I want us to make a free-standing wooden wardrobe for bedrooms along the coast, mostly furnished flats that are let by the month. The air there swings between 45 and 70% humidity and the floors get wet-mopped. There's often only 600 mm between wardrobe and bed, and opening it mustn't fill that gap. Clothes stay out of sight when it's shut, and I'd like horizontal shadow lines across the front, not a flat wall of board. Landlords want the whole front to lock, plus one inner place for valuables, all on one key.

It can be up to 2.6 m wide, 2.25 m high and 0.7 m deep, keys included, and no more than 300 kg. Everything has to come in through a 750 mm doorway. Inside we need room for coats 1.25 m long on 450 mm hangers, a tall space of 1.3 m for cases, plenty of shelves, and drawers for small things. Allow 15 kg on each shelf and on the floor of each section, 20 kg of hanging clothes and 8 kg in a drawer. When it's open, people should reach in through at least 400 mm. One hand should open it, under 30 N. It mustn't come down if somebody pulls forward with 500 N at the height of the top shelf.

We'd sell about 100 a year, made to order, and it has to cost us under 2,800 euros to make. Remember that we're a small joinery: boards reach us up to 200 mm wide, sheets are 2,440 by 1,220, and in metal we can only saw and drill.

## Design

**A 600 mm aisle and a 750 mm doorway**

The aisle settles the doors first. Four hinged leaves across a front of about 2.3 m would each be some 575 mm wide and fill the 600 mm gap. Folding pairs would still stand out nearly 290 mm. So the doors slide, and the depth has to hold two door planes as well as a 450 mm hanger.

One case 2.3 m wide and 2 m high would be a brute to turn into a bedroom. I split it into two equal cabinets, each 1,150 wide, 600 deep and 2,000 high, which are bolted together in the room. Emptied and laid on its side, a cabinet passes a 750 mm doorway. Each has two doors and a 25 mm divider, which gives four bays 517.5 wide. From the left they hold a tall space under one high shelf; four shelves; a rod under one high shelf; and three shelves over a capped pair of drawers.

**Wood that moves, and 300 kg**

Frames are teak, which suits humid rooms and a mopped plinth. I take its moisture as 8 to 12%. Solid wide panels would need gluing up from 200 mm boards and would still swell across their width. Solid sides 25 thick would also weigh about 33 kg more than 9 mm panels: 3.1 m² × 0.016 m × 660 kg/m³. So the wide panels are teak-faced plywood, glued into grooves in teak frames, where they also brace the case. This serves the cost as well, since it saves most of the wide glue-ups.

The timber comes to about 0.40 m³. At 660 kg/m³ that is 264 kg, or about 270 kg with fittings. Solid sides would use up the whole allowance.

Shelves are 15 mm plywood with a 40 mm high teak lip. I design for 200 N on each. Between cleats the span is 477.5, so with 6,000 N/mm² for the plywood and no help from the lip, the sag is 5 × 200 × 477.5³ / (384 × 6,000 × 140,500) = 0.34 mm. Cleat screws enter the divider from both faces. Their 21 mm pilot holes would meet inside 25 mm, so one face's screws are staggered by 20.

The rod is stainless tube, 25 × 1.5. With 250 N at its middle the stress is 250 × 477.5 / 4 / 614 = 49 N/mm², against a yield of about 205.

**Doors that pass each other**

The posts leave an opening of 1,060. Two doors 565 wide overlap by 70 when shut, close to the width of a 75 mm stile. They are 25 thick and pass with 6 between them, so nothing can stick out far from the rear door's face. There are no handles; a hand pushes the stile.

For the shadow lines, open louvres would show the clothes, and one solid panel 1,649 high would move about 13 mm over that moisture range (0.2% for each percent). Instead each door has 17 closed slats at a pitch of 97. Each slat's upper edge is relieved and passes 8 behind the slat above. A slat 105 high grows 105 × 0.002 × 2 = 0.4 mm from its middle moisture, and each lap has 1 mm free. One slat section serves all 68, and the stile mortises set the pitch.

A door weighs about 0.017 m³ × 660 = 11 kg. Sliding on a wooden runner at a friction of 0.3 it would need 33 N, over the limit. On 32 mm rollers with a 22 mm tread and 5 mm axles, it needs about 110 × 0.2 × 2.5 / 11 = 5 N plus some flange rub. The rollers are bought, adjustable in height and rated at 25 kg a pair. They ride an aluminium rib, sawn from one extruded section and drilled here, which is all the metalwork we can do.

A tongue on the door's head stands 10 in a groove under the top. The door can rise only 2.5, and the wheel flanges are 5 deep, so it cannot jump the rib unless its wheels are wound in past 2.5. With its wheels wound in 7, it lifts over the rib with 4.5 to spare.

Full overlap would give 495 of travel, but the front door would then cover the rear door's key. A rubber buffer stops it 38 short, leaving 457 to reach through.

A straight bolt would slide out of its hole with the door, so each door has a bought hook lock that catches behind a strike in its post. All the locks, the upper drawer's included, are keyed alike.

**Drawers behind doors**

With both right-hand doors pushed left, their last edge stands 73 right of that cabinet's middle. A 35 mm filler at the divider would start the drawer front at about 49, behind the door. With 65 it starts at 78.75 and clears by 5.75. The other filler, at the post, is 35.

The rear door passes 9 in front of the drawers, so a knob won't fit. An 18 mm gap between the fronts, with a finger cove behind each edge, does the job. The boxes are 15 mm teak, joined by tongues in dados, on bought ball-bearing slides with 330 of travel. The lower drawer weighs about 7 kg and is designed for 100 N of contents, against 35 kg for a pair of slides. Its front, sides and ends are taller than 200, so each is glued up from two boards.

**Making and putting together**

At 100 a year our own pieces need only saws, routers and drilling jigs. That asks for through grooves, round-ended mortises and pieces that serve on either hand. Locks, rollers, slides, bolts and brackets are bought.

I glue up the plinths, floors, tops, sides, backs and doors first. Each floor is screwed to its plinth and gets its tracks; sides and divider stand on dowels. Runners, cap, cleats, rod and shelves follow. The doors go on their ribs before the top closes over them. Then the cabinets are bolted together, the backs screwed on, and the drawers and keys put in. Last, the wardrobe is pushed under two steel angles on the wall, which are screwed to its top back rails.

**Checked against the brief**

- Aisle: met. Doors stay within the depth and keys stand out 24. A drawer pulled right out stands out about 260, which leaves about 340 of the 600.
- Size: met, at 2,300 × 2,003 × about 627 with brackets and keys, within 2,600 × 2,250 × 700.
- Mass: about 270 kg by sum; to be weighed.
- Doorway: met, with 600 deep cabinets.
- Coats and hangers: met. There is 1,396 under the rod, against 1,250, and 519 from rear door to back; behind the rod's middle 245, against half a hanger's 225.
- Tall space: met, with 1,494 under the shelf lip, against 1,300.
- Shelves and drawers: met, with nine and two.
- Loads: met by sum on shelves, rod and slides, at 200, 250 and 100 N for the 147, 196 and 78 asked. The 18 mm floor panel sags about 0.1 under 200 N a bay. All to be load-tested.
- Reach: met, 457 at either end of each cabinet, against 400.
- Push: about 5 N plus rub; to be tested.
- Toppling: bolted together and empty, it resists 2,630 N × 0.24 m / 1.65 m = 380 N alone, a miss, so it depends on the wall. The brief doesn't say if fixing is allowed; if not, it needs a deeper base, as the 30 kg left for ballast is too little. At 500 N, with both full drawers out, the brackets must hold about 120 N between them. To be tested with real wall fixings, which the installer chooses.
- Humidity and mopping: the slats have room by sum; to be tested over a season. The plinth's glue and sealing must be settled for wet floors.
- Closed front and shadow lines: met, with doors lapping 70, slats 8.
- Locking: met on one key, so whoever holds a door key can also open the drawer.
- Cost: not costed against 2,800 euros; timber, fittings and hours must be priced before release. Plywood panels, one slat section and bought fittings serve it.
- Our shop: met for boards (up to 173 of 200), sheets (all within 1,862 × 867, from 2,440 × 1,220) and metalwork, with anodising and polishing sent out. The track is its own section at only some 424 m a year, so the die and minimum order need a price.

Some weak spots stay open. One cabinet alone tips at about half the force, so neither may be used before bolting and fixing. Shelves lie loose, and a hard pull down on a lip can tip one, so each needs a catch, which isn't in the model yet. Dust can enter under and between the passing doors and through 1 mm slits above and below the backs. The 9.2 mm grooves leave little for plywood that runs thick, so sheets must be gauged before grooving.

design.py (build123d, millimetres) builds the pieces and their assembly, and ends with product, the parts list, where each made piece names the folder of its shop programs. Its other words: bodies: what moves as one, the first standing still; joins: how the copies of a body hold; joints: a tree, each at 0 in the pose drawn; stops: copies that meet at the end of a range; couples: gears, screws, belts and cables; order: each copy with the way it comes from, and how far; show: about six seconds of the product at work; carries: the load of its use; yearly: how many are made in a year; spec: the ratings, loads, sizes and flows of such a product. Part 1 of 2:

FILE: design.py
"""Teak wardrobe: two cabinets side by side, each with two slatted sliding doors."""
from build123d import *


# Joinery
EASE, BEVEL = 1.5, 2  # radius on handled edges; chamfer that marks the seam between the cabinets
FIT, PLAY, ROOM = 0.2, 0.5, 1  # glued joints; loose pieces; each side of what goes into the finished case
GROOVE = 12  # depth of the grooves in all frames
PANEL_T, THIN_T = 9, 6
DOWEL_D, DOWEL_L, DOWEL_Y = 8, 35, (80, 555)  # in the front and rear posts and the dividers
SCREW_D, SMALL_D, SLIDE_SCREW_D = 4, 3, 3.5  # wood screws for the case; for the fittings; for the drawer slides
BITE = 20  # how far a case screw goes into the piece that holds it
SMALL_L, SLIDE_SCREW_L = 20, 13
PILOT, CLEARANCE = {4: 2.8, 3.5: 2.5, 3: 2.1}, {4: 4.5, 3.5: 4, 3: 3.4}

# Case: x from the cabinet's middle, y from its front
WIDTH, HEIGHT = 1150, 2000
DEPTH = 600
PLINTH_H, INSET, FLOOR_T, TOP_T, POST_W = 95, 25, 25, 45, 45
PLINTH_T, HOUSING, BLOCK_L, BLOCK_W = 22, 10, 100, 30
FRONT_D, REAR_D, END_W = 120, 70, 70  # front and rear posts and rails; end rails
DECK_PANEL_T = 18  # floor and top panels
SIDE_RAIL_H = 30
SIDE_LIP, RAIL_SCREW_X, RAIL_SCREW_Y = 6, 13, 150
BACK_W, BACK_MID_W = 45, 55
BACK_T, BACK_LAP, BACK_SCREW_Z = 20, 30, (-840, -280, 280, 840)
DIVIDER_T, CORNER_R = 25, 6
BOLT_Y, BOLT_Z, BOLT_HOLE = (90, 560), (400, 1800), 9  # the cabinets are bolted together
BOLT_D, BOLT_L, SLEEVE_L, HEAD_D, HEAD_T, SOCKET = 6, 85, 17, 17, 2.5, 4  # M6 connector bolt and sleeve nut
BRACKET_W, BRACKET_T, BRACKET_SCREW_L = 40, 2.5, 35  # a steel angle ties each top back rail to the wall
BRACKET_HOLES = [(x, BRACKET_W / 2) for x in (-10, 10)]  # in both legs, from the inside corner
HALF, OPEN = WIDTH / 2, WIDTH / 2 - POST_W
DECK, CEILING = PLINTH_H + FLOOR_T, HEIGHT - TOP_T
CLEAR_H, MID_Z = CEILING - DECK, (DECK + CEILING) / 2
REAR_Y, BACK_Y = DEPTH - REAR_D, DEPTH - BACK_T
SPAN, SPAN_Y = REAR_Y - FRONT_D, (FRONT_D + REAR_Y) / 2  # between the posts
TONGUE = GROOVE - PLAY
PANEL_X = POST_W - SIDE_LIP - PANEL_T / 2  # from the posts' inner face
PLINTH_L, PLINTH_D = WIDTH - INSET, DEPTH - INSET
BLOCK_X, BLOCK_Y = (PLINTH_L - BLOCK_L) / 2 - PLINTH_T, (PLINTH_D - BLOCK_W) / 2 - PLINTH_T
PLINTH_Y, BEARER_X = INSET + PLINTH_D / 2, ((PLINTH_T - PLINTH_L) / 2, (PLINTH_L - PLINTH_T) / 2, 0)
BACK_X, BACK_H = OPEN + BACK_LAP - ROOM - BACK_W, CLEAR_H - 2 * ROOM  # the stiles' inner edges
BACK_SCREW_X = OPEN + BACK_LAP / 2
BACK_SCREWS = [(0, 0)] + [(x, z) for x in (-BACK_SCREW_X, BACK_SCREW_X) for z in BACK_SCREW_Z]
DOWELS = [(x, y) for x in (POST_W / 2 - HALF, 0, HALF - POST_W / 2) for y in DOWEL_Y]

# Shelves; the bays and their sides count from the left: 0 to 3, or A to D
SHELF_Y, CAP_Z, SHELF_PITCH, LIP_H, CAP_T = 70, 640, 338, 40, 18
SHELF_T, LIP_T, CAP_RAIL_D = 15, 20, 40
CLEAT_T, CLEAT_H, CLEAT_L, SCREW_END = 20, 24, 470, 15
SHELF_PLAY, SHELF_TILT = 2, 28  # a shelf is tilted into its bay
STAGGER = 20  # keeps the screws on the divider's two faces apart
ROD_D, ROD_WALL, ROD_SEAT, ROD_PLAY, ROD_DROP, BEARER_H = 25, 1.5, 25.5, 1.5, 110, 150  # 25 mm wardrobe tube
HAND, ROD_BAY, DRAWER_BAY = (-1, 1, -1, 1), 2, 3
BAY_W, BAY_X = OPEN - DIVIDER_T / 2, (OPEN + DIVIDER_T / 2) / 2
CLEAT_Y = SHELF_Y + LIP_T
SHELF_Z = [CAP_Z + i * SHELF_PITCH for i in range(4)]
LEVELS = (SHELF_Z[3:], SHELF_Z, SHELF_Z[3:], SHELF_Z[1:])
SHELVES = [(bay, z) for bay in range(4) for z in LEVELS[bay]]
LEDGES = [(DRAWER_BAY, CAP_Z - CAP_T)] + [(bay, z - SHELF_T) for bay, z in SHELVES]  # the cleats' tops
CLEATS, ROD_LEDGE = [(bay, z) for bay, z in LEDGES if bay != ROD_BAY], SHELF_Z[3] - SHELF_T

# Doors: x and y from the door's middle, z from its lower edge
DOOR_W, STILE_W, TOP_RAIL_H, DOOR_GAP = 565, 75, 75, 8
HEAD_GAP = 2.5  # half the depth of the wheels' flanges, so a door can't jump its rib
SLATS, SLAT_PITCH, RELIEF, COVE_R = 17, 97, 35, 6
PARKED = 38  # an open door is stopped this far short of its partner's edge, clear of the rear door's key
DOOR_T, DOOR_SET, PASS_GAP = 25, 5, 6
SLAT_T, SLAT_LAP, SWELL, SLAT_SHOULDER = 14, 8, 1, 39
MORTISE_W, MORTISE_D, TENON_L = 8, 40, 38
MORTISE_OVER = 6.5  # a round-ended mortise this much longer than its square tenon just takes the corners
FOOT_SHOULDER, HEAD_TENON = 42, (20, 60)  # from the rails' lower edges
GUIDE_T, GUIDE_IN, GUIDE_W, GUIDE_D = 11, 10, 12.5, 20  # the door's top tongue and its groove
RIB_W, RIB_H, TRACK_W, TRACK_T = 3, 6, 20, 2.5
TRACK_SCREWS = [(x, 5.5) for x in (-480, -160, 160, 480)]
ROLLER_X, WHEEL_D, TREAD_D, WHEEL_W, AXLE_D = 160, 32, 22, 8, 5  # adjustable mortise roller
ROLLER_L, ROLLER_W, ROLLER_H, PLATE_L, PLATE_W, PLATE_T, PLATE_SCREW = 46, 12, 35, 80, 16, 1.5, 32
ADJUST_Z, ADJUST_HOLE = 29, 8  # a hex key through the door's edge winds each wheel up to 7 in or 3 out, to hang the door and plumb it
STOP_Z, STOP_L, STOP_W, STOP_SCREW = 1050, 100, 30, 25  # at the height of the door's centre of mass
BUFFER_D, BUFFER_TIP, BUFFER_T = 20, 16.8, 6  # self-adhesive rubber
DOOR_Z = DECK + DOOR_GAP
DOOR_H, RAIL_L = CEILING - HEAD_GAP - DOOR_Z, DOOR_W - 2 * STILE_W
DOOR_TOP = DOOR_H + HEAD_GAP + GUIDE_IN
TOP_RAIL_Z = DOOR_H - TOP_RAIL_H
SLAT_Z = TOP_RAIL_Z - SLATS * SLAT_PITCH
WEB = (MORTISE_W - FIT) / 2  # half the thickness of tenons and slat tongues
TRACK_Y = [DOOR_SET + DOOR_T / 2 + i * (DOOR_T + PASS_GAP) for i in (0, 1)]
TRAVEL, SHUT_X = 2 * OPEN - DOOR_W - PARKED, OPEN - DOOR_W / 2
OPENED = (TRAVEL, 0, 0, TRAVEL)
STOP_X = PARKED - BUFFER_T - STOP_W / 2  # from the front door's edge
TRACK_HALF = [(TRACK_W / 2, -TRACK_T), (TRACK_W / 2, 0), (RIB_W / 2, 0), (RIB_W / 2, RIB_H - PLAY), (RIB_W / 2 - PLAY, RIB_H)]
TRACK_SECTION = TRACK_HALF + [(-y, z) for y, z in reversed(TRACK_HALF)]
AXLE_Z = RIB_H + TREAD_D / 2 - DOOR_GAP

# Locks: furniture locks for a 19 mm bore; x toward the door's edge, y from its face
LOCK_Z, BACKSET, LOCK_BORE, ROSETTE_D, PROUD, PLUG_D = 940, 25, 19, 23, 2, 12
PIN_D, PIN_L, PIN_Z = 4, 10, 4
BARREL_L, CASE_T, CASE_H, CASE_R, CASE_SCREW = 17, 8, 96, 8, 43
HOOK_R, HOOK_W, HOOK_T, HOOK_LEAN, HOOK_TIP, HUB_R = 38, 6, 2.5, 28, 14, 8  # the hook still catches with the door 3 off its post
STRIKE_L, STRIKE_SCREW, POCKET_L, POCKET_W, POCKET_D = 100, 42, 66, 8, 15
WINDOW_W, WINDOWS = 7.5, ((-7.5, 7.5), (12, 31))  # in the strike, for the pins and for the hook
BOW_D, BOW_Y, EYE_D, EYE_Y, KEY_T, BLADE_H, BLADE_Y, RING_R, WIRE_D = 20, -14, 5, -19, 2, 7, 15, 9, 1.2  # the blade has no cuts
HOOK_Y, KEY_PULL = BARREL_L + CASE_T / 2, 60
RING_DROP = RING_R + (EYE_D - WIRE_D) / 2 - 0.1

# Drawers: x from their middle, y from the front's face, z from its lower edge; the lower one first
FILLER_W, FINGER_GAP, UPPER_H, CAP_GAP, FLOOR_GAP = 35, 18, 173, 3, 12
WIDE_FILLER_W, DRAWER_W = 65, 415  # the filler at the divider brings the drawers, and the lock in their middle, clear of the open door
FRONT_T, GRIP_LIP, GRIP_H = 25, 8, 22  # a finger cove lies behind both edges of the gap
BOX_L, BOX_T, BOX_Z, BOX_DROP, BOTTOM_Z, BOTTOM_IN = 455, 15, 10, 20, 10, 5
JOINT_TONGUE, DADO, FRONT_SCREW_X, FRONT_SCREW_IN = 8, 6, 140, 35  # dado and rabbet corners; the front is screwed on from inside
SLIDE_L, SLIDE_H, SLIDE_T, PULL = 450, 35, 12.7, 330  # side-mounted ball-bearing slide, with the standard 12.7 of side room
SLIDE_WEB, SLIDE_FLANGE, SLIDE_SCREWS = 2, 10, (-190, 0, 190)
TAB_H, LEVER_W, LEVER_T, LEVER_L, LEVER_FOOT = 6, 12, 1.5, 40, 15  # the slide's out-stop
RUNNER_H, UPSTAND, RUNNER_SCREW_Z = 40, 25, 32  # z from the slide's middle
BOLT_SLOT = 60, 6, 11  # under the cap
RUNNER_L, RUNNER_W = BACK_Y - CLEAT_Y - ROOM, (WIDE_FILLER_W, FILLER_W)
DRAWER_X, BOX_W = (WIDE_FILLER_W - FILLER_W) / 2, BAY_W - WIDE_FILLER_W - FILLER_W - 2 * SLIDE_T  # x from the bay's middle
DRAWER_Z = (DECK + FLOOR_GAP, CAP_Z - CAP_T - CAP_GAP - UPPER_H)
FRONT_H = (DRAWER_Z[1] - FINGER_GAP - DRAWER_Z[0], UPPER_H)
BOX_H = [height - BOX_Z - BOX_DROP for height in FRONT_H]
SLIDE_Y, SLIDE_Z = FRONT_T + BOX_L / 2 - LIP_T - RUNNER_L / 2, [z + BOX_Z + height / 2 for z, height in zip(DRAWER_Z, BOX_H)]  # y from the runner's middle
FRONT_SCREWS = [[(x, z) for x in (-FRONT_SCREW_X, FRONT_SCREW_X) for z in (FRONT_SCREW_IN, height - FRONT_SCREW_IN)] for height in BOX_H]
JOINT_X = BOX_W / 2 - BOX_T + DADO - FIT  # the tongues' tips

X, Y, Z = Vector(1, 0, 0), Vector(0, 1, 0), Vector(0, 0, 1)


def about(size, middle=0):
    return middle - size / 2, middle + size / 2


def toward(point, way):
    """A place on a face, for a hole or a screw that goes in along way."""
    return Plane(point, z_dir=-way).location


def block(*spans, mode=Mode.ADD):
    with Locations(tuple(sum(span) / 2 for span in spans)):
        Box(*(abs(b - a) for a, b in spans), mode=mode)


def plank(*spans):
    """A planed board, with its four long edges eased."""
    block(*spans)
    fillet(edges().group_by(SortBy.LENGTH)[-1], EASE)


def groove(*spans):
    block(*spans, mode=Mode.SUBTRACT)


def bevel_ends(length, front, top=None):
    """Chamfers a board's two ends at its front face, its top face, or both."""
    for x in about(length):
        places = [Pos(x, 0, 0) * Rot(Z=45)] * front + ([Pos(x, 0, top) * Rot(90, 0, 45)] if top else [])
        with Locations(places):
            Box(BEVEL * 2 ** 0.5, BEVEL * 2 ** 0.5, DEPTH, mode=Mode.SUBTRACT)


def mortise(point, way, along, length, width, depth):
    with BuildSketch(Plane(point, x_dir=along, z_dir=way)) as slot:
        SlotOverall(length, width)
    extrude(slot.sketch, depth, mode=Mode.SUBTRACT)


def holes(points, way, d, depth=None):
    with Locations([toward(point, way) for point in points]):
        Hole(d / 2, depth)


def pilots(points, way, d=SCREW_D, bite=BITE):
    holes(points, way, PILOT[d], bite + 1)


def dowel_holes(points, way):
    holes(points, way, DOWEL_D, DOWEL_L / 2 + PLAY)


def screw_holes(points, way, d=SCREW_D):
    with Locations([toward(point, way) for point in points]):
        CounterSinkHole(CLEARANCE[d] / 2, d, counter_sink_angle=90)


def cove(face, z):
    """The relief along the upper edge of a slat or bottom rail, whose shadow line lies at z."""
    with BuildSketch(Plane.YZ) as relief, Locations((-WEB, z - RELIEF)):
        RectangleRounded(-2 * face, 2 * RELIEF, COVE_R, align=(Align.MAX, Align.MIN))
    extrude(relief.sketch, DOOR_W, both=True, mode=Mode.SUBTRACT)


def lock_seat(place):
    """Bore, pocket and pilot holes for a lock."""
    with BuildSketch(Plane(place * Pos(-BACKSET - FIT, BARREL_L, 0) * Rot(X=-90))) as pocket:
        RectangleRounded(4 * BACKSET, CASE_H + 2 * FIT, CASE_R, align=(Align.MIN, Align.CENTER))
    extrude(pocket.sketch, DOOR_T, mode=Mode.SUBTRACT)
    with Locations(place):
        holes([(0, 0, 0)], Y, LOCK_BORE)
        pilots([(0, BARREL_L, z) for z in (-CASE_SCREW, CASE_SCREW)], -Y, SMALL_D, SMALL_L - CASE_T)


def wall_screws(bay):
    """y and z of the screws of a bay's cleats and runners."""
    rows = [(CLEAT_L, z - CLEAT_H / 2) for b, z in LEDGES if b == bay]
    rows += [(RUNNER_L, z + RUNNER_SCREW_Z) for z in SLIDE_Z if bay == DRAWER_BAY]
    return [(CLEAT_Y + y, z) for length, z in rows for y in (SCREW_END, length - SCREW_END)]


# Plinth

def make_plinth_board():
    with BuildPart() as board:
        block(about(PLINTH_L), (0, PLINTH_T), (0, PLINTH_H))
        bevel_ends(PLINTH_L, front=True)
        for x in BEARER_X:
            groove(about(PLINTH_T + FIT, x), (PLINTH_T - HOUSING, PLINTH_T), (0, PLINTH_H))
    return board.part


def make_plinth_bearer():
    with BuildPart() as bearer:
        block(about(PLINTH_T), about(PLINTH_D - 2 * (PLINTH_T - HOUSING)), (0, PLINTH_H))
    return bearer.part


def make_corner_block():
    with BuildPart() as corner:
        block(about(BLOCK_L), about(BLOCK_W), (-BLOCK_W, 0))
        screw_holes([(INSET / 2, 0, -BLOCK_W)], Z)
    return corner.part


# Floor and top: frames round a flush panel

def deck_groove(top):
    return about(PANEL_T + FIT, (TOP_T if top else FLOOR_T) - DECK_PANEL_T + PANEL_T / 2)


def make_long_rail(top, front):
    """The front rails carry the tracks or the guide grooves."""
    y0, width, thick = (0 if front else REAR_Y), (FRONT_D if front else REAR_D), (TOP_T if top else FLOOR_T)
    inside, way = (0, Z) if top else (thick, -Z)
    with BuildPart() as rail:
        plank(about(WIDTH), (0, width), (0, thick))
        if top or front:
            bevel_ends(WIDTH, front, top and thick)
        groove(about(WIDTH), (width - GROOVE, width) if front else (0, GROOVE), deck_groove(top))
        dowel_holes([(x, y - y0, inside) for x, y in DOWELS if 0 < y - y0 < width], way)
        if not top:
            pilots([(x, PLINTH_Y + (-BLOCK_Y if front else BLOCK_Y) - y0, 0) for x in (-BLOCK_X, BLOCK_X)], Z)
        elif not front:
            pilots([(x, width - off, thick) for x, off in BRACKET_HOLES], -Z, bite=BRACKET_SCREW_L - BRACKET_T)
        slot, depth = (GUIDE_W, GUIDE_D) if top else (TRACK_W + FIT, TRACK_T)
        for y in TRACK_Y if front else ():
            mortise((0, y, inside), way, X, 2 * OPEN + slot, slot, depth)
            if not top:
                pilots([(x, y + off, thick) for x, off in TRACK_SCREWS], -Z, SMALL_D, SMALL_L)
    return rail.part


def make_end_rail(top):
    thick = TOP_T if top else FLOOR_T
    low, high = deck_groove(top)
    with BuildPart() as rail:
        plank((0, END_W), about(SPAN), (0, thick))
        block((0, END_W), about(SPAN + 2 * TONGUE), about(PANEL_T, (low + high) / 2))
        groove((END_W - GROOVE, END_W), about(DEPTH), (low, high))
        pilots([(POST_W - RAIL_SCREW_X, y, 0 if top else thick) for y in about(2 * RAIL_SCREW_Y)], Z if top else -Z)
    return rail.part


def make_deck_panel():
    with BuildPart() as panel:
        block(about(WIDTH - 2 * END_W - FIT), about(SPAN - FIT), (-DECK_PANEL_T, 0))
        block(about(WIDTH - 2 * END_W + 2 * TONGUE), about(SPAN + 2 * TONGUE), (-DECK_PANEL_T, PANEL_T - DECK_PANEL_T))
    return panel.part


def make_track():
    """An extruded rib on a flange, which lies flush in the floor."""
    with BuildPart() as track:
        with BuildSketch(Plane.YZ):
            Polygon(*TRACK_SECTION, align=None)
        extrude(amount=OPEN - PLAY, both=True)
        screw_holes([(x, y, 0) for x, y in TRACK_SCREWS], -Z, SMALL_D)
    return track.part


# Sides, back and divider

def make_post(bay, front):
    hand, y0, depth = HAND[bay], (0 if front else REAR_Y), (FRONT_D if front else REAR_D)
    with BuildPart() as post:
        plank((0, hand * POST_W), (0, depth), (0, CLEAR_H))
        groove(about(PANEL_T + FIT, hand * PANEL_X), (depth - GROOVE, depth) if front else (0, GROOVE), (0, CLEAR_H))
        if front:
            y, z = TRACK_Y[bay % 2] - DOOR_T / 2 + HOOK_Y, LOCK_Z - DECK
            mortise((0, y, z), hand * X, Z, STRIKE_L + FIT, PLATE_W, PLATE_T)
            mortise((0, y, z), hand * X, Z, POCKET_L, POCKET_W, POCKET_D)
            pilots([(0, y, h) for h in about(2 * STRIKE_SCREW, z)], hand * X, SMALL_D, SMALL_L)
        else:
            groove((0, hand * BACK_LAP), (depth - BACK_T, depth), (0, CLEAR_H))
            pilots([(hand * BACK_LAP / 2, depth - BACK_T, CLEAR_H / 2 + z) for z in BACK_SCREW_Z], -Y)
        pilots([(0, y - y0, z - DECK) for y, z in wall_screws(bay) if 0 < y - y0 < depth], hand * X)
        for z, way in ((0, Z), (CLEAR_H, -Z)):
            dowel_holes([(hand * POST_W / 2, DOWEL_Y[not front] - y0, z)], way)
        if bay in (1, 2):
            holes([(0, BOLT_Y[not front] - y0, z - DECK) for z in BOLT_Z], hand * X, BOLT_HOLE)
    return post.part


def make_side_rail():
    with BuildPart() as rail:
        plank((0, POST_W), about(SPAN), (0, SIDE_RAIL_H))
        block(about(PANEL_T, PANEL_X), about(SPAN + 2 * TONGUE), (0, SIDE_RAIL_H))
        groove(about(PANEL_T + FIT, PANEL_X), about(DEPTH), (SIDE_RAIL_H - GROOVE, SIDE_RAIL_H))
        screw_holes([(RAIL_SCREW_X, y, SIDE_RAIL_H) for y in about(2 * RAIL_SCREW_Y)], -Z)
    return rail.part


def make_side_panel():
    with BuildPart() as panel:
        Box(PANEL_T, SPAN + 2 * TONGUE, CLEAR_H - 2 * (SIDE_RAIL_H - TONGUE))
    return panel.part


def make_back_stile():
    with BuildPart() as stile:
        block((0, BACK_W), about(BACK_T), about(BACK_H))
        groove((0, GROOVE), about(THIN_T + FIT), about(BACK_H))
        screw_holes([(BACK_SCREW_X - BACK_X, BACK_T / 2, z) for z in BACK_SCREW_Z], -Y)
    return stile.part


def make_back_rail(middle):
    width = BACK_MID_W if middle else BACK_W
    with BuildPart() as rail:
        plank(about(2 * BACK_X), about(BACK_T), about(width))
        block(about(2 * (BACK_X + TONGUE)), about(THIN_T), about(width))
        for z in about(width)[not middle:]:
            groove(about(WIDTH), about(THIN_T + FIT), about(2 * GROOVE, z))
        if middle:
            screw_holes([(0, BACK_T / 2, 0)], -Y)
    return rail.part


def make_back_panel():
    with BuildPart() as panel:
        Box(2 * (BACK_X + TONGUE), THIN_T, (BACK_H - BACK_MID_W) / 2 - BACK_W + 2 * TONGUE)
    return panel.part


def make_divider(cabinet):
    """Its head rises between the top's rails and carries the top panel."""
    with BuildPart() as divider:
        with BuildSketch(Plane.YZ):
            Rectangle(BACK_Y - CLEAT_Y, CLEAR_H, align=Align.MIN)
            with Locations((SPAN_Y - CLEAT_Y, CLEAR_H)):
                Rectangle(SPAN - 2 * CORNER_R, TOP_T - DECK_PANEL_T, align=(Align.CENTER, Align.MIN))
            fillet(vertices().group_by(Axis.Y)[1].sort_by(Axis.X)[1:3], CORNER_R)
        extrude(amount=DIVIDER_T / 2, both=True)
        for bay in (2 * cabinet, 2 * cabinet + 1):
            hand = HAND[bay]
            pilots([(hand * DIVIDER_T / 2, y + STAGGER * (hand < 0) - CLEAT_Y, z - DECK) for y, z in wall_screws(bay)], -hand * X)
        pilots([(0, BACK_Y - CLEAT_Y, CLEAR_H / 2)], -Y)
        for z, way in ((0, Z), (CLEAR_H, -Z)):
            dowel_holes([(0, DOWEL_Y[1] - CLEAT_Y, z)], way)
    return divider.part


def make_divider_lipping():
    with BuildPart() as lipping:
        block(about(DIVIDER_T), about(LIP_T), (0, CLEAR_H))
        for z, way in ((0, Z), (CLEAR_H, -Z)):
            dowel_holes([(0, DOWEL_Y[0] - SHELF_Y - LIP_T / 2, z)], way)
    return lipping.part


# Shelves and rod

def make_shelf_board(thick=SHELF_T, front=SHELF_Y + LIP_T / 2):
    """An ear reaches between the posts to the side panel; turned over, it fits the other bay."""
    edge = BAY_W / 2 - SHELF_PLAY
    with BuildPart() as board:
        with BuildSketch():
            with Locations((0, front - SHELF_Y)):
                Rectangle(2 * edge, BACK_Y - PLAY - front, align=(Align.CENTER, Align.MIN))
            with Locations((edge, SPAN_Y - SHELF_Y)):
                Rectangle(PANEL_X - PANEL_T / 2, SPAN - CORNER_R, align=(Align.MIN, Align.CENTER))
            fillet(vertices().group_by(Axis.X)[1].sort_by(Axis.Y)[1:3], CORNER_R)
        extrude(amount=thick / 2, both=True)
    return board.part


def make_cap_board():
    return make_shelf_board(CAP_T, SHELF_Y + CAP_RAIL_D)

def make_shelf_lip():
    with BuildPart() as lip:
        plank(about(BAY_W - 2 * SHELF_PLAY), (0, LIP_T), (-LIP_H, 0))
        groove(about(BAY_W), (LIP_T / 2, LIP_T), (-SHELF_T, 0))
    return lip.part


def make_cap_rail():
    with BuildPart() as rail:
        plank(about(BAY_W - 2 * SHELF_PLAY), (0, CAP_RAIL_D), (0, CAP_T))
        mortise((DRAWER_X, HOOK_Y, 0), Z, X, *BOLT_SLOT)
    return rail.part


def make_cleat(height=CLEAT_H):
    with BuildPart() as cleat:
        block((0, CLEAT_T), about(CLEAT_L), (-height, 0))
        screw_holes([(CLEAT_T, y, -CLEAT_H / 2) for y in about(CLEAT_L - 2 * SCREW_END)], -X)
    return cleat.part


def make_rod_bearer():
    with BuildPart() as bearer:
        add(make_cleat(BEARER_H))
        holes([(CLEAT_T, STAGGER / 2, -ROD_DROP)], -X, ROD_SEAT, CLEAT_T / 2)
    return bearer.part


def make_rod():
    with BuildPart() as rod:
        with BuildSketch(Plane.YZ):
            Circle(ROD_D / 2)
            Circle(ROD_D / 2 - ROD_WALL, mode=Mode.SUBTRACT)
        extrude(amount=(BAY_W - CLEAT_T - ROD_PLAY) / 2, both=True)
    return rod.part


# Doors

def guide_tongue(shoulder):
    for y in (-1, 1):
        groove(about(DOOR_W), (y * GUIDE_T / 2, y * DOOR_T), (shoulder, shoulder + GUIDE_D))


def make_stile(hand=0):
    """hand: -1 and 1 for the left and right lock stiles, 0 for the meeting stile. A mortise for each slat sets the pitch."""
    outer = hand or 1
    tenons = [(0, FOOT_SHOULDER, SLAT_Z + SLAT_LAP, MORTISE_D), (TOP_RAIL_Z, *HEAD_TENON, MORTISE_D)]
    tenons += [(SLAT_Z + i * SLAT_PITCH, SLAT_SHOULDER, SLAT_PITCH + SLAT_LAP, GROOVE) for i in range(SLATS)]
    with BuildPart() as stile:
        plank((0, outer * STILE_W), about(DOOR_T), (0, DOOR_TOP))
        guide_tongue(DOOR_H)
        for z, low, high, depth in tenons:
            mortise((0, 0, z + (low + high) / 2), outer * X, Z, high - low + MORTISE_OVER, MORTISE_W, depth)
        holes([(0, 0, ADJUST_Z)], outer * X, ADJUST_HOLE)
        if hand:
            lock_seat(Pos(hand * (STILE_W - BACKSET), -DOOR_T / 2, LOCK_Z - DOOR_Z) * Rot(Y=90 - 90 * hand))
        if hand < 0:
            pilots([(STOP_X - STILE_W, DOOR_T / 2, z) for z in about(2 * STOP_SCREW, STOP_Z - DOOR_Z)], -Y)
    return stile.part


def make_top_rail():
    with BuildPart() as rail:
        plank(about(RAIL_L), about(DOOR_T), (0, DOOR_TOP - TOP_RAIL_Z))
        guide_tongue(TOP_RAIL_H)
        groove(about(RAIL_L), about(MORTISE_W), (0, GROOVE))
        block(about(RAIL_L + 2 * TENON_L), (-WEB, WEB), HEAD_TENON)
    return rail.part


def make_bottom_rail():
    with BuildPart() as rail:
        plank(about(RAIL_L), about(DOOR_T), (0, SLAT_Z + SLAT_LAP))
        cove(-DOOR_T / 2, SLAT_Z)
        block(about(RAIL_L + 2 * TENON_L), (-WEB, WEB), (FOOT_SHOULDER, SLAT_Z + SLAT_LAP))
        for end in (-1, 1):
            x = end * ROLLER_X
            mortise((x, 0, 0), Z, X, PLATE_L + FIT, PLATE_W, PLATE_T)
            mortise((x, 0, 0), Z, X, ROLLER_L + FIT, ROLLER_W, ROLLER_H + PLAY)
            pilots([(at, 0, 0) for at in about(2 * PLATE_SCREW, x)], Z, SMALL_D, SMALL_L)
            holes([(end * RAIL_L / 2, 0, ADJUST_Z)], -end * X, ADJUST_HOLE, RAIL_L / 2 - ROLLER_X)
    return rail.part


def make_slat():
    """Stub-tenoned into the stiles; its lower edge laps over the relief of the slat below, with room to swell."""
    face = WEB - SLAT_T
    with BuildPart() as slat:
        block(about(RAIL_L - FIT), (face, WEB), (0, SLAT_PITCH + SLAT_LAP))
        block(about(RAIL_L + 2 * TONGUE), (-WEB, WEB), (SLAT_SHOULDER, SLAT_PITCH + SLAT_LAP))
        cove(face, SLAT_PITCH)
        groove(about(DOOR_W), (WEB - MORTISE_W, WEB), (0, SLAT_LAP + SWELL))
    return slat.part


def make_door_stop():
    """On the back of the front door: its buffer meets the rear door's edge, wherever the two doors stand."""
    with BuildPart() as stop:
        plank(about(STOP_W), (0, STOP_W), about(STOP_L))
        screw_holes([(0, STOP_W, z) for z in about(2 * STOP_SCREW)], -Y)
    return stop.part


# Drawers

def bottom_groove(xs, ys):
    groove(xs, ys, about(THIN_T + FIT, BOTTOM_Z + THIN_T / 2))


def make_drawer_front(upper):
    height = FRONT_H[upper]  # the lower drawer's front, sides and ends are each glued up from two boards, and drawn as one
    with BuildPart() as front:
        plank(about(DRAWER_W), (0, FRONT_T), (0, height))
        with BuildSketch(Plane.YZ) as grip, Locations((GRIP_LIP, 0 if upper else height)):
            RectangleRounded(2 * FRONT_T, 2 * GRIP_H, COVE_R, align=(Align.MIN, Align.CENTER))
        extrude(grip.sketch, DRAWER_W, both=True, mode=Mode.SUBTRACT)
        pilots([(x, FRONT_T, BOX_Z + z) for x, z in FRONT_SCREWS[upper]], -Y)
        if upper:
            lock_seat(Pos(0, 0, height - BACKSET) * Rot(Y=-90))
    return front.part


def make_drawer_side(upper):
    dados = about(BOX_L - 2 * BOX_T + JOINT_TONGUE)
    with BuildPart() as side:
        plank((0, BOX_T), about(BOX_L), (0, BOX_H[upper]))
        for y in dados:
            groove((0, DADO), about(JOINT_TONGUE + FIT, y), (0, BOX_H[upper]))
        bottom_groove((0, BOTTOM_IN), dados)
        pilots([(BOX_T, y, BOX_H[upper] / 2) for y in SLIDE_SCREWS], -X, SLIDE_SCREW_D, SLIDE_SCREW_L - SLIDE_WEB)
    return side.part


def make_drawer_end(upper, front):
    """The box's back, or its inner front."""
    with BuildPart() as end:
        block(about(BOX_W - 2 * BOX_T), (0, BOX_T), (0, BOX_H[upper]))
        block((-JOINT_X, JOINT_X), (0, JOINT_TONGUE), (0, BOX_H[upper]))
        bottom_groove(about(BOX_W), (0, BOTTOM_IN))
        if front:
            screw_holes([(x, 0, z) for x, z in FRONT_SCREWS[upper]], Y)
    return end.part


def make_drawer_bottom():
    reach = 2 * (BOTTOM_IN - BOX_T) - PLAY
    with BuildPart() as bottom:
        Box(BOX_W + reach, BOX_L + reach, THIN_T)
    return bottom.part


def make_runner(right):
    """Screwed to the wall by its upstand, it brings a slide out flush with the filler."""
    with BuildPart() as runner:
        block((0, RUNNER_W[right]), about(RUNNER_L), about(RUNNER_H))
        block((0, FILLER_W), about(RUNNER_L), (0, RUNNER_H / 2 + UPSTAND))
        screw_holes([(FILLER_W, y, RUNNER_SCREW_Z) for y in about(RUNNER_L - 2 * SCREW_END)], -X)
        pilots([(RUNNER_W[right], y + (-SLIDE_Y if right else SLIDE_Y), 0) for y in SLIDE_SCREWS], -X, SLIDE_SCREW_D, SLIDE_SCREW_L)
    return runner.part


def make_filler(width):
    with BuildPart() as filler:
        plank(about(width), (0, LIP_T), (0, CAP_Z - CAP_T - DECK))
    return filler.part


# Bought parts

def make_screw(d, length):
    with BuildPart() as screw:
        with BuildSketch(Plane.XZ):
            Polygon((0, 0), (0, -length), (d / 2, 1.2 * d - length), (d / 2, -d / 2), (d, 0), align=None)
        revolve(axis=Axis.Z)
    return screw.part


def make_dowel():
    with BuildPart() as dowel:
        Cylinder((DOWEL_D - 0.1) / 2, DOWEL_L)
        chamfer(edges().filter_by(GeomType.CIRCLE), 1)
    return dowel.part


def make_buffer():
    with BuildPart() as buffer:
        Cone(BUFFER_TIP / 2, BUFFER_D / 2, BUFFER_T, align=(Align.CENTER, Align.CENTER, Align.MAX))
    return buffer.part


def make_slide(inner):
    """The channel on the runner, with a stop tab at each end, or the one on the drawer; x from the runner's face. Balls and hold-in catch are undrawn."""
    back, way = (SLIDE_T, -1) if inner else (0, 1)
    height, (front, rear) = SLIDE_H - (2 * SLIDE_WEB + 0.05) * inner, about(SLIDE_L)
    with BuildPart() as slide:
        block((back, back + way * SLIDE_FLANGE), (front, rear - SLIDE_WEB * inner), about(height))
        groove((back + way * SLIDE_WEB, back + way * SLIDE_T), (front, rear - SLIDE_WEB), about(height - 2 * SLIDE_WEB))
        screw_holes([(back + way * SLIDE_WEB, y, 0) for y in SLIDE_SCREWS], -way * X, SLIDE_SCREW_D)
        if not inner:
            block((0, TAB_H), (front, front + SLIDE_WEB), about(LEVER_W))
    return slide.part


def make_slide_lever():
    """A leaf in the inner channel: it rides over the front tab as the drawer goes in, and butts on it when the drawer is out."""
    tip, web = SLIDE_WEB - SLIDE_L / 2 + PULL, SLIDE_T - SLIDE_WEB - LEVER_T
    line = [(TAB_H / 2, tip), (web, tip + LEVER_L), (web, tip + LEVER_L + LEVER_FOOT)]
    with BuildPart() as lever:
        with BuildSketch():
            Polygon(*((x + LEVER_T, y) for x, y in line), *reversed(line), align=None)
        extrude(amount=LEVER_W / 2, both=True)
    return lever.part


def make_connector(sleeve):
    """Flat-headed connector bolt, or its sleeve nut."""
    d, length = (BOLT_HOLE - FIT, SLEEVE_L) if sleeve else (BOLT_D, BOLT_L)
    with BuildPart() as connector:
        with BuildSketch(Plane.XZ):
            Rectangle(HEAD_D / 2, HEAD_T, align=Align.MIN)
            Rectangle(d / 2, length, align=(Align.MIN, Align.MAX))
        revolve(axis=Axis.Z)
        with BuildSketch():
            RegularPolygon(SOCKET / 2, 6, major_radius=False)
        extrude(amount=HEAD_T, mode=Mode.SUBTRACT)
        if sleeve:
            holes([(0, 0, -length)], Z, BOLT_D, length - 1)
    return connector.part


def make_bracket():
    """Its hanging leg is screwed to the wall first, with fixings that suit the wall; the cabinet is pushed under the other and screwed from above."""
    reach = BRACKET_T - BRACKET_W
    with BuildPart() as bracket:
        block(about(BRACKET_W), (reach, BRACKET_T), (reach, BRACKET_T))
        groove(about(BRACKET_W), (reach, 0), (reach, 0))
        inside, outside = (edges().filter_by(Axis.X).sort_by_distance((0, at, at))[0] for at in (0, BRACKET_T))
        fillet(inside, EASE)
        fillet(outside, EASE + BRACKET_T)
        screw_holes([(x, -off, BRACKET_T) for x, off in BRACKET_HOLES], -Z)
        screw_holes([(x, 0, -off) for x, off in BRACKET_HOLES], Y)
    return bracket.part


def make_roller_housing():
    """The socket in its end turns the height screw, which lies inside, undrawn."""
    with BuildPart() as housing:
        for length, width, height in ((PLATE_L, PLATE_W - FIT, PLATE_T), (ROLLER_L, ROLLER_W - FIT, ROLLER_H)):
            with BuildSketch():
                SlotOverall(length, width)
            extrude(amount=height)
        groove(about(WHEEL_D + 2), about(WHEEL_W + PLAY), (0, ROLLER_H - PLATE_T))
        with Locations((0, 0, AXLE_Z)):
            Cylinder(AXLE_D / 2, WHEEL_W + 2, rotation=(90, 0, 0))
        with BuildSketch(Plane.YZ.offset(ROLLER_L / 2)), Locations((0, ADJUST_Z)):
            RegularPolygon(SOCKET / 2, 6, major_radius=False)
        extrude(amount=-SOCKET, mode=Mode.SUBTRACT)
        screw_holes([(x, 0, 0) for x in about(2 * PLATE_SCREW)], Z, SMALL_D)
    return housing.part


def make_roller_wheel():
    with BuildPart() as wheel:
        with BuildSketch():
            Rectangle(WHEEL_D / 2, WHEEL_W, align=(Align.MIN, Align.CENTER))
            with Locations((WHEEL_D / 2, 0)):
                Rectangle(WHEEL_D - TREAD_D, RIB_W + PLAY, mode=Mode.SUBTRACT)
        revolve(axis=Axis.Y)
        holes([(0, 0, 0)], Y, AXLE_D + 0.05)
    return wheel.part


def lock_plane(y):
    return Plane.XZ.offset(-y)


def make_lock_case(hook):
    """A door lock has two guide pins, which keep the door from being lifted off its hook."""
    lean = HOOK_LEAN * hook
    with BuildPart() as case:
        block(about(2 * BACKSET), (BARREL_L, BARREL_L + CASE_T), about(CASE_H))
        fillet(edges().filter_by(Axis.Y).group_by(Axis.X)[0], CASE_R)
        with BuildSketch(lock_plane(BARREL_L)):
            Circle((LOCK_BORE - FIT) / 2)
        extrude(amount=BARREL_L + PROUD)
        with BuildSketch(lock_plane(HOOK_Y)):
            with Locations(Rot(Z=lean) * Pos(-HOOK_W, 0)):
                Rectangle(CASE_H, CASE_H, align=Align.MIN)
            Circle(HOOK_R + 1, mode=Mode.INTERSECT)
            Circle(HUB_R + PLAY)
        extrude(amount=(HOOK_T + FIT) / 2, both=True, mode=Mode.SUBTRACT)
        holes([(0, 0, 0)], Y, PLUG_D + 0.1, HOOK_Y)
        screw_holes([(0, BARREL_L + CASE_T, z) for z in about(2 * CASE_SCREW)], -Y, SMALL_D)
        if hook:
            with BuildSketch(Plane.YZ.offset(BACKSET)), Locations((HOOK_Y, -PIN_Z), (HOOK_Y, PIN_Z)):
                Circle(PIN_D / 2)
            extrude(amount=PIN_L)
            chamfer(edges().group_by(Axis.X)[-1], PIN_D / 4)
    return case.part


def make_lock_plug(hook):
    """Plug with its hook or flat bolt, drawn unlocked."""
    lean = HOOK_LEAN * hook
    with BuildPart() as plug:
        with BuildSketch(lock_plane(HOOK_Y)):
            if hook:
                Polygon((0, 0), *(2 * HOOK_R * Y.rotate(Axis.Z, angle) for angle in (lean - HOOK_TIP, lean)), align=None)
                Circle(HOOK_R - HOOK_W, mode=Mode.SUBTRACT)
            with Locations(Rot(Z=lean)):
                Rectangle(HOOK_W, HOOK_R, align=(Align.MAX, Align.MIN))
            Circle(HOOK_R, mode=Mode.INTERSECT)
            Circle(HUB_R)
        extrude(amount=HOOK_T / 2, both=True)
        with BuildSketch(lock_plane(HOOK_Y)):
            Circle(PLUG_D / 2)
        extrude(amount=HOOK_Y + PROUD)
        groove(about(KEY_T + 0.1), (-PROUD, BLADE_Y), about(BLADE_H + 0.1))
    return plug.part


def make_rosette():
    with BuildPart() as rosette:
        with BuildSketch(lock_plane(0)):
            Circle(ROSETTE_D / 2)
            Circle((LOCK_BORE - FIT) / 2 - 0.02, mode=Mode.SUBTRACT)
        extrude(amount=PROUD)
        chamfer(edges().group_by(Axis.Y)[0].sort_by(SortBy.LENGTH)[-1], 1)
    return rosette.part


def make_key():
    with BuildPart() as key:
        with BuildSketch(Plane.YZ):
            with Locations((BOW_Y, 0)):
                Circle(BOW_D / 2)
                Rectangle(BLADE_Y - BOW_Y, BLADE_H, align=(Align.MIN, Align.CENTER))
            with Locations((EYE_Y, 0)):
                Circle(EYE_D / 2, mode=Mode.SUBTRACT)
        extrude(amount=KEY_T / 2, both=True)
    return key.part


def make_key_ring():
    with BuildPart() as ring:
        Torus(RING_R, WIRE_D / 2, rotation=(90, 0, 0))
    return ring.part


def make_strike():
    with BuildPart() as strike:
        with BuildSketch(Plane.YZ):
            SlotOverall(STRIKE_L, PLATE_W - FIT, rotation=90)
        extrude(amount=PLATE_T)
        for window in WINDOWS:
            groove((0, PLATE_T), about(WINDOW_W), window)
        screw_holes([(0, 0, z) for z in about(2 * STRIKE_SCREW)], X, SMALL_D)
    return strike.part


# Places

CABINETS = [Pos(-HALF, 0, 0), Pos(HALF, 0, 0)]
TURNS = [Rot(), Rot(Z=180)]
PLINTHS = [cabinet * Pos(x, PLINTH_Y, 0) for cabinet, x in zip(CABINETS, (INSET / 2, -INSET / 2))]
BLOCKS = [plinth * Pos(x, y, PLINTH_H) * turn for plinth, turn in zip(PLINTHS, TURNS[::-1]) for x in (-BLOCK_X, BLOCK_X) for y in (-BLOCK_Y, BLOCK_Y)]
ENDS = [cabinet * Pos(0, SPAN_Y, 0) * turn * Pos(-HALF, 0, 0) for cabinet in CABINETS for turn in TURNS]
TRACKS = [cabinet * Pos(0, y, DECK) for cabinet in CABINETS for y in TRACK_Y]
SIDES = [CABINETS[bay // 2] * Pos(HAND[bay] * OPEN, 0, DECK) for bay in range(4)]
SIDE_MIDDLES = [side * Pos(0, SPAN_Y, CLEAR_H / 2) * Rot(Z=90 - 90 * hand) for side, hand in zip(SIDES, HAND)]
SIDE_RAILS = [side * Rot(X=angle) * Pos(0, 0, -CLEAR_H / 2) for side in SIDE_MIDDLES for angle in (0, 180)]
BACKS = [cabinet * Pos(0, BACK_Y + BACK_T / 2, MID_Z) for cabinet in CABINETS]
BACK_HALVES = [back * Rot(Y=angle) for back in BACKS for angle in (0, 180)]
BRACKETS = [cabinet * Pos(0, DEPTH, HEIGHT) for cabinet in CABINETS]
BAYS = [CABINETS[bay // 2] * Pos(HAND[bay] * BAY_X, SHELF_Y, 0) for bay in range(4)]
STRIKES = [SIDES[i] * Pos(0, TRACK_Y[i % 2] - DOOR_T / 2 + HOOK_Y, LOCK_Z - DECK) * Rot(Y=90 - 90 * HAND[i]) for i in range(4)]
DOORS = [CABINETS[i // 2] * Pos(HAND[i] * (SHUT_X - OPENED[i]), TRACK_Y[i % 2], DOOR_Z) for i in range(4)]
ROLLERS = [door * turn * Pos(ROLLER_X, 0, 0) for door in DOORS for turn in TURNS]
STOPS = [door * Pos(STOP_X - DOOR_W / 2, DOOR_T / 2, STOP_Z - DOOR_Z) for door in DOORS[::2]]
KEYS = [door * Pos(hand * (DOOR_W / 2 - BACKSET), -DOOR_T / 2, LOCK_Z - DOOR_Z) for door, hand in zip(DOORS, HAND)]
RINGS = [key * Pos(0, EYE_Y, -RING_DROP) for key in KEYS]
DRAWERS = [BAYS[DRAWER_BAY] * Pos(DRAWER_X, 0, z) for z in DRAWER_Z]
LOCKS = [key * Rot(Y=90 - 90 * hand) for key, hand in zip(KEYS, HAND)] + [DRAWERS[1] * Pos(0, 0, UPPER_H - BACKSET) * Rot(Y=-90)]
BOXES = [drawer * Pos(0, FRONT_T + BOX_L / 2, BOX_Z) for drawer in DRAWERS]
BOX_SIDES = [turn * Pos(BOX_W / 2 - BOX_T, 0, 0) for turn in TURNS]
BOX_BACK, BOX_FRONT = (turn * Pos(0, BOX_L / 2 - BOX_T, 0) for turn in TURNS)
SLIDES = [box * Pos(0, 0, height / 2) * Rot(Y=angle) * Pos(-BOX_W / 2 - SLIDE_T, 0, 0) for box, height in zip(BOXES, BOX_H) for angle in (0, 180)]


def on_walls(bay, z, length):
    """Places for a pair of cleats or runners: on the bay's left wall, then on its right wall."""
    stagger = STAGGER * (HAND[bay] < 0)
    return [BAYS[bay] * Pos(0, LIP_T + length / 2 + y, z) * turn * Pos(-BAY_W / 2, 0, 0) for y, turn in zip((0, stagger), TURNS)]


def at(places, part):
    return [place * part for place in places]

if __name__ == "__main__":
    long_screw, screw, runner_screw, front_screw = (make_screw(SCREW_D, through + BITE) for through in (SIDE_RAIL_H, CLEAT_T, FILLER_W, BOX_T))
    small_screw, slide_screw, key = make_screw(SMALL_D, SMALL_L), make_screw(SLIDE_SCREW_D, SLIDE_SCREW_L), make_key()
    ledges = [w for bay, z in LEDGES for w in on_walls(bay, z, CLEAT_L)]
    runners = [w for z in SLIDE_Z for w in on_walls(DRAWER_BAY, z, RUNNER_L)]
    assembly = Compound(children=[
        *at([p * turn * Pos(0, -PLINTH_D / 2, 0) for p in PLINTHS for turn in TURNS], make_plinth_board()),  # Plinth board
        *at([p * Pos(x, 0, 0) for p in PLINTHS for x in BEARER_X], make_plinth_bearer()),  # Plinth bearer
        *at(BLOCKS, make_corner_block()),  # Corner block
        *at([b * toward((INSET / 2, 0, -BLOCK_W), Z) for b in BLOCKS], long_screw),  # Plinth screw
        *at([c * Pos(0, 0, PLINTH_H) for c in CABINETS], make_long_rail(top=False, front=True)),  # Floor front rail
        *at([c * Pos(0, REAR_Y, PLINTH_H) for c in CABINETS], make_long_rail(top=False, front=False)),  # Floor back rail
        *at([e * Pos(0, 0, PLINTH_H) for e in ENDS], make_end_rail(top=False)),  # Floor end rail
        *at([c * Pos(0, 0, CEILING) for c in CABINETS], make_long_rail(top=True, front=True)),  # Top front rail
        *at([c * Pos(0, REAR_Y, CEILING) for c in CABINETS], make_long_rail(top=True, front=False)),  # Top back rail
        *at([e * Pos(0, 0, CEILING) for e in ENDS], make_end_rail(top=True)),  # Top end rail
        *at([c * Pos(0, SPAN_Y, z) for c in CABINETS for z in (DECK, HEIGHT)], make_deck_panel()),  # Deck panel
        *at(TRACKS, make_track()),  # Track
        *at([t * Pos(x, y, 0) for t in TRACKS for x, y in TRACK_SCREWS], small_screw),  # Track screw
        *at([c * Pos(x, y, z) for c in CABINETS for z in (DECK, CEILING) for x, y in DOWELS], make_dowel()),  # Dowel
        SIDES[0] * make_post(0, front=True),  # Front post A-1
        SIDES[1] * make_post(1, front=True),  # Front post B-1
        SIDES[2] * make_post(2, front=True),  # Front post C-1
        SIDES[3] * make_post(3, front=True),  # Front post D-1
        SIDES[0] * Pos(0, REAR_Y, 0) * make_post(0, front=False),  # Rear post A-1
        SIDES[1] * Pos(0, REAR_Y, 0) * make_post(1, front=False),  # Rear post B-1
        SIDES[2] * Pos(0, REAR_Y, 0) * make_post(2, front=False),  # Rear post C-1
        SIDES[3] * Pos(0, REAR_Y, 0) * make_post(3, front=False),  # Rear post D-1
        *at(SIDE_RAILS, make_side_rail()),  # Side rail
        *at([r * toward((RAIL_SCREW_X, y, SIDE_RAIL_H), -Z) for r in SIDE_RAILS for y in about(2 * RAIL_SCREW_Y)], long_screw),  # Rail screw
        *at([s * Pos(PANEL_X, 0, 0) for s in SIDE_MIDDLES], make_side_panel()),  # Side panel
        *at([toward((-POST_W, y, z), X) for y in BOLT_Y for z in BOLT_Z], make_connector(sleeve=False)),  # Connector bolt
        *at([toward((POST_W, y, z), -X) for y in BOLT_Y for z in BOLT_Z], make_connector(sleeve=True)),  # Sleeve nut
        *at([b * Pos(BACK_X, 0, 0) for b in BACK_HALVES], make_back_stile()),  # Back stile
        *at([b * Pos(0, 0, (BACK_W - BACK_H) / 2) for b in BACK_HALVES], make_back_rail(middle=False)),  # Back rail
        *at(BACKS, make_back_rail(middle=True)),  # Back middle rail
        *at([b * Pos(0, 0, (2 * BACK_W - BACK_H - BACK_MID_W) / 4) for b in BACK_HALVES], make_back_panel()),  # Back panel
        *at([b * toward((x, BACK_T / 2, z), -Y) for b in BACKS for x, z in BACK_SCREWS], screw),  # Back screw
        *at(BRACKETS, make_bracket()),  # Anti-tip bracket
        *at([b * Pos(x, -off, BRACKET_T) for b in BRACKETS for x, off in BRACKET_HOLES], make_screw(SCREW_D, BRACKET_SCREW_L)),  # Bracket screw
        CABINETS[0] * Pos(0, CLEAT_Y, DECK) * make_divider(0),  # Left divider-1
        CABINETS[1] * Pos(0, CLEAT_Y, DECK) * make_divider(1),  # Right divider-1
        *at([c * Pos(0, SHELF_Y + LIP_T / 2, DECK) for c in CABINETS], make_divider_lipping()),  # Divider lipping
        *at([BAYS[bay] * Pos(0, 0, z - SHELF_T / 2) * Rot(Y=90 - 90 * HAND[bay]) for bay, z in SHELVES], make_shelf_board()),  # Shelf board
        *at([BAYS[bay] * Pos(0, 0, z) for bay, z in SHELVES], make_shelf_lip()),  # Shelf lip
        BAYS[DRAWER_BAY] * Pos(0, 0, CAP_Z - CAP_T / 2) * make_cap_board(),  # Cap board-1
        BAYS[DRAWER_BAY] * Pos(0, 0, CAP_Z - CAP_T) * make_cap_rail(),  # Cap rail-1
        *at([w for bay, z in CLEATS for w in on_walls(bay, z, CLEAT_L)], make_cleat()),  # Cleat
        *at(on_walls(ROD_BAY, ROD_LEDGE, CLEAT_L), make_rod_bearer()),  # Rod bearer
        *at([w * toward((CLEAT_T, y, -CLEAT_H / 2), -X) for w in ledges for y in about(CLEAT_L - 2 * SCREW_END)], screw),  # Cleat screw
        BAYS[ROD_BAY] * Pos(0, LIP_T + (CLEAT_L + STAGGER) / 2, ROD_LEDGE - ROD_DROP - (ROD_SEAT - ROD_D) / 2) * make_rod(),  # Hanging rod-1
        *at([d * Pos(-RAIL_L / 2, 0, 0) for d in DOORS[::2]], make_stile(-1)),  # Left lock stile
        *at([d * Pos(RAIL_L / 2, 0, 0) for d in DOORS[1::2]], make_stile(1)),  # Right lock stile
        *at([d * TURNS[i % 2] * Pos(RAIL_L / 2, 0, 0) for i, d in enumerate(DOORS)], make_stile()),  # Meeting stile
        *at([d * Pos(0, 0, TOP_RAIL_Z) for d in DOORS], make_top_rail()),  # Door top rail
        *at(DOORS, make_bottom_rail()),  # Door bottom rail
        *at([d * Pos(0, 0, SLAT_Z + i * SLAT_PITCH) for d in DOORS for i in range(SLATS)], make_slat()),  # Slat
        *at(STOPS, make_door_stop()),  # Door stop
        *at([s * toward((0, STOP_W, z), -Y) for s in STOPS for z in about(2 * STOP_SCREW)], long_screw),  # Stop screw
        *at([s * toward((STOP_W / 2, PASS_GAP + DOOR_T / 2, 0), X) for s in STOPS], make_buffer()),  # Buffer
        *at(ROLLERS, make_roller_housing()),  # Roller housing
        *at([r * Pos(0, 0, AXLE_Z) for r in ROLLERS], make_roller_wheel()),  # Roller wheel
        *at([r * toward((x, 0, 0), Z) for r in ROLLERS for x in about(2 * PLATE_SCREW)], small_screw),  # Roller screw
        *at(LOCKS[:4], make_lock_case(hook=True)),  # Door lock case
        *at(LOCKS[:4], make_lock_plug(hook=True)),  # Door lock plug
        LOCKS[4] * make_lock_case(hook=False),  # Drawer lock case-1
        LOCKS[4] * make_lock_plug(hook=False),  # Drawer lock plug-1
        *at([lock * toward((0, BARREL_L + CASE_T, z), -Y) for lock in LOCKS for z in about(2 * CASE_SCREW)], small_screw),  # Lock screw
        *at(LOCKS, make_rosette()),  # Rosette
        *at(KEYS, key),  # Key
        *at(RINGS, make_key_ring()),  # Key ring
        *at([r * Pos(0, 0, EYE_Y - RING_DROP) * Rot(X=-90) for r in RINGS], key),  # Key
        *at(STRIKES, make_strike()),  # Strike
        *at([s * toward((0, 0, z), X) for s in STRIKES for z in about(2 * STRIKE_SCREW)], small_screw),  # Strike screw
        DRAWERS[0] * make_drawer_front(upper=False),  # Lower drawer front-1
        DRAWERS[1] * make_drawer_front(upper=True),  # Upper drawer front-1
        *at([BOXES[0] * s for s in BOX_SIDES], make_drawer_side(upper=False)),  # Lower drawer side
        *at([BOXES[1] * s for s in BOX_SIDES], make_drawer_side(upper=True)),  # Upper drawer side
        BOXES[0] * BOX_BACK * make_drawer_end(upper=False, front=False),  # Lower drawer back-1
        BOXES[1] * BOX_BACK * make_drawer_end(upper=True, front=False),  # Upper drawer back-1
        BOXES[0] * BOX_FRONT * make_drawer_end(upper=False, front=True),  # Lower drawer inner front-1
        BOXES[1] * BOX_FRONT * make_drawer_end(upper=True, front=True),  # Upper drawer inner front-1
        *at([b * Pos(0, 0, BOTTOM_Z + THIN_T / 2) for b in BOXES], make_drawer_bottom()),  # Drawer bottom
        *at([b * BOX_FRONT * toward((x, 0, z), Y) for b, spots in zip(BOXES, FRONT_SCREWS) for x, z in spots], front_screw),  # Front screw
        *at(runners[::2], make_runner(right=False)),  # Left runner
        *at(runners[1::2], make_runner(right=True)),  # Right runner
        *at([r * toward((FILLER_W, y, RUNNER_SCREW_Z), -X) for r in runners for y in about(RUNNER_L - 2 * SCREW_END)], runner_screw),  # Runner screw
        *at(SLIDES, make_slide(inner=False)),  # Outer slide
        *at(SLIDES, make_slide(inner=True)),  # Inner slide
        *at(SLIDES, make_slide_lever()),  # Slide lever
        *at([s * toward((SLIDE_WEB, y, 0), -X) for s in SLIDES for y in SLIDE_SCREWS], slide_screw),  # Slide screw
        *at([s * toward((SLIDE_T - SLIDE_WEB, y, 0), X) for s in SLIDES for y in SLIDE_SCREWS], slide_screw),  # Slide screw
        BAYS[DRAWER_BAY] * Pos((WIDE_FILLER_W - BAY_W) / 2, 0, DECK) * make_filler(WIDE_FILLER_W),  # Wide filler-1
        BAYS[DRAWER_BAY] * Pos((BAY_W - FILLER_W) / 2, 0, DECK) * make_filler(FILLER_W),  # Filler-1
    ])


# The product

def copies(name, batch=0, count=1):
    """The names in one batch of a piece's copies: a batch is a cabinet's, a door's or a drawer's share."""
    return [f"{name}-{batch * count + i + 1}" for i in range(count)]


def joined(these, those, how="glue"):
    return [[a, b, how] for a in these for b in those]


def put(names, way=Z, travel=60):
    return {"put": names, "from": way, "travel": travel}


def built(name, *steps):
    return {"group": name, "steps": list(steps)}


def framed(first, between, panels, last, way):
    """Glue joints and steps of a frame: rails and panels go into one long member, and the other closes it."""
    joins.extend(joined(first + last, between + panels))
    return [put(first), put(between, way), put(panels, way, HEIGHT), put(last, way)]


def joint(name, kind, on, place, axis, **more):
    joints.append({"name": name, "type": kind, "on": on, "moves": name, "at": place.position, "axis": axis, **more})


def from_behind(names, *ways):
    """Screws that are brought in through the open back."""
    return {"put": names, "path": [100 * way for way in ways] + [DEPTH * Y]}


def post(end, bay):
    return [f"{end} post {'ABCD'[bay]}-1"]


def ledge(n):
    return copies("Rod bearer", 0, 2) if LEDGES[n][0] == ROD_BAY else copies("Cleat", CLEATS.index(LEDGES[n]), 2)


def wall_screw_steps(name, n):
    return [from_behind(copies(name, 2 * n + k, 2), way) for k, way in enumerate((X, -X))]


def cleat_steps(n):
    steps = [put(ledge(n), Z, HEIGHT)]
    if LEDGES[n][0] == ROD_BAY:
        steps = [built("rod", put(ledge(n)[:1]), put(["Hanging rod-1"], X), put(ledge(n)[1:], X)), put(["@rod"], Z, HEIGHT)]
    return steps + wall_screw_steps("Cleat screw", n)
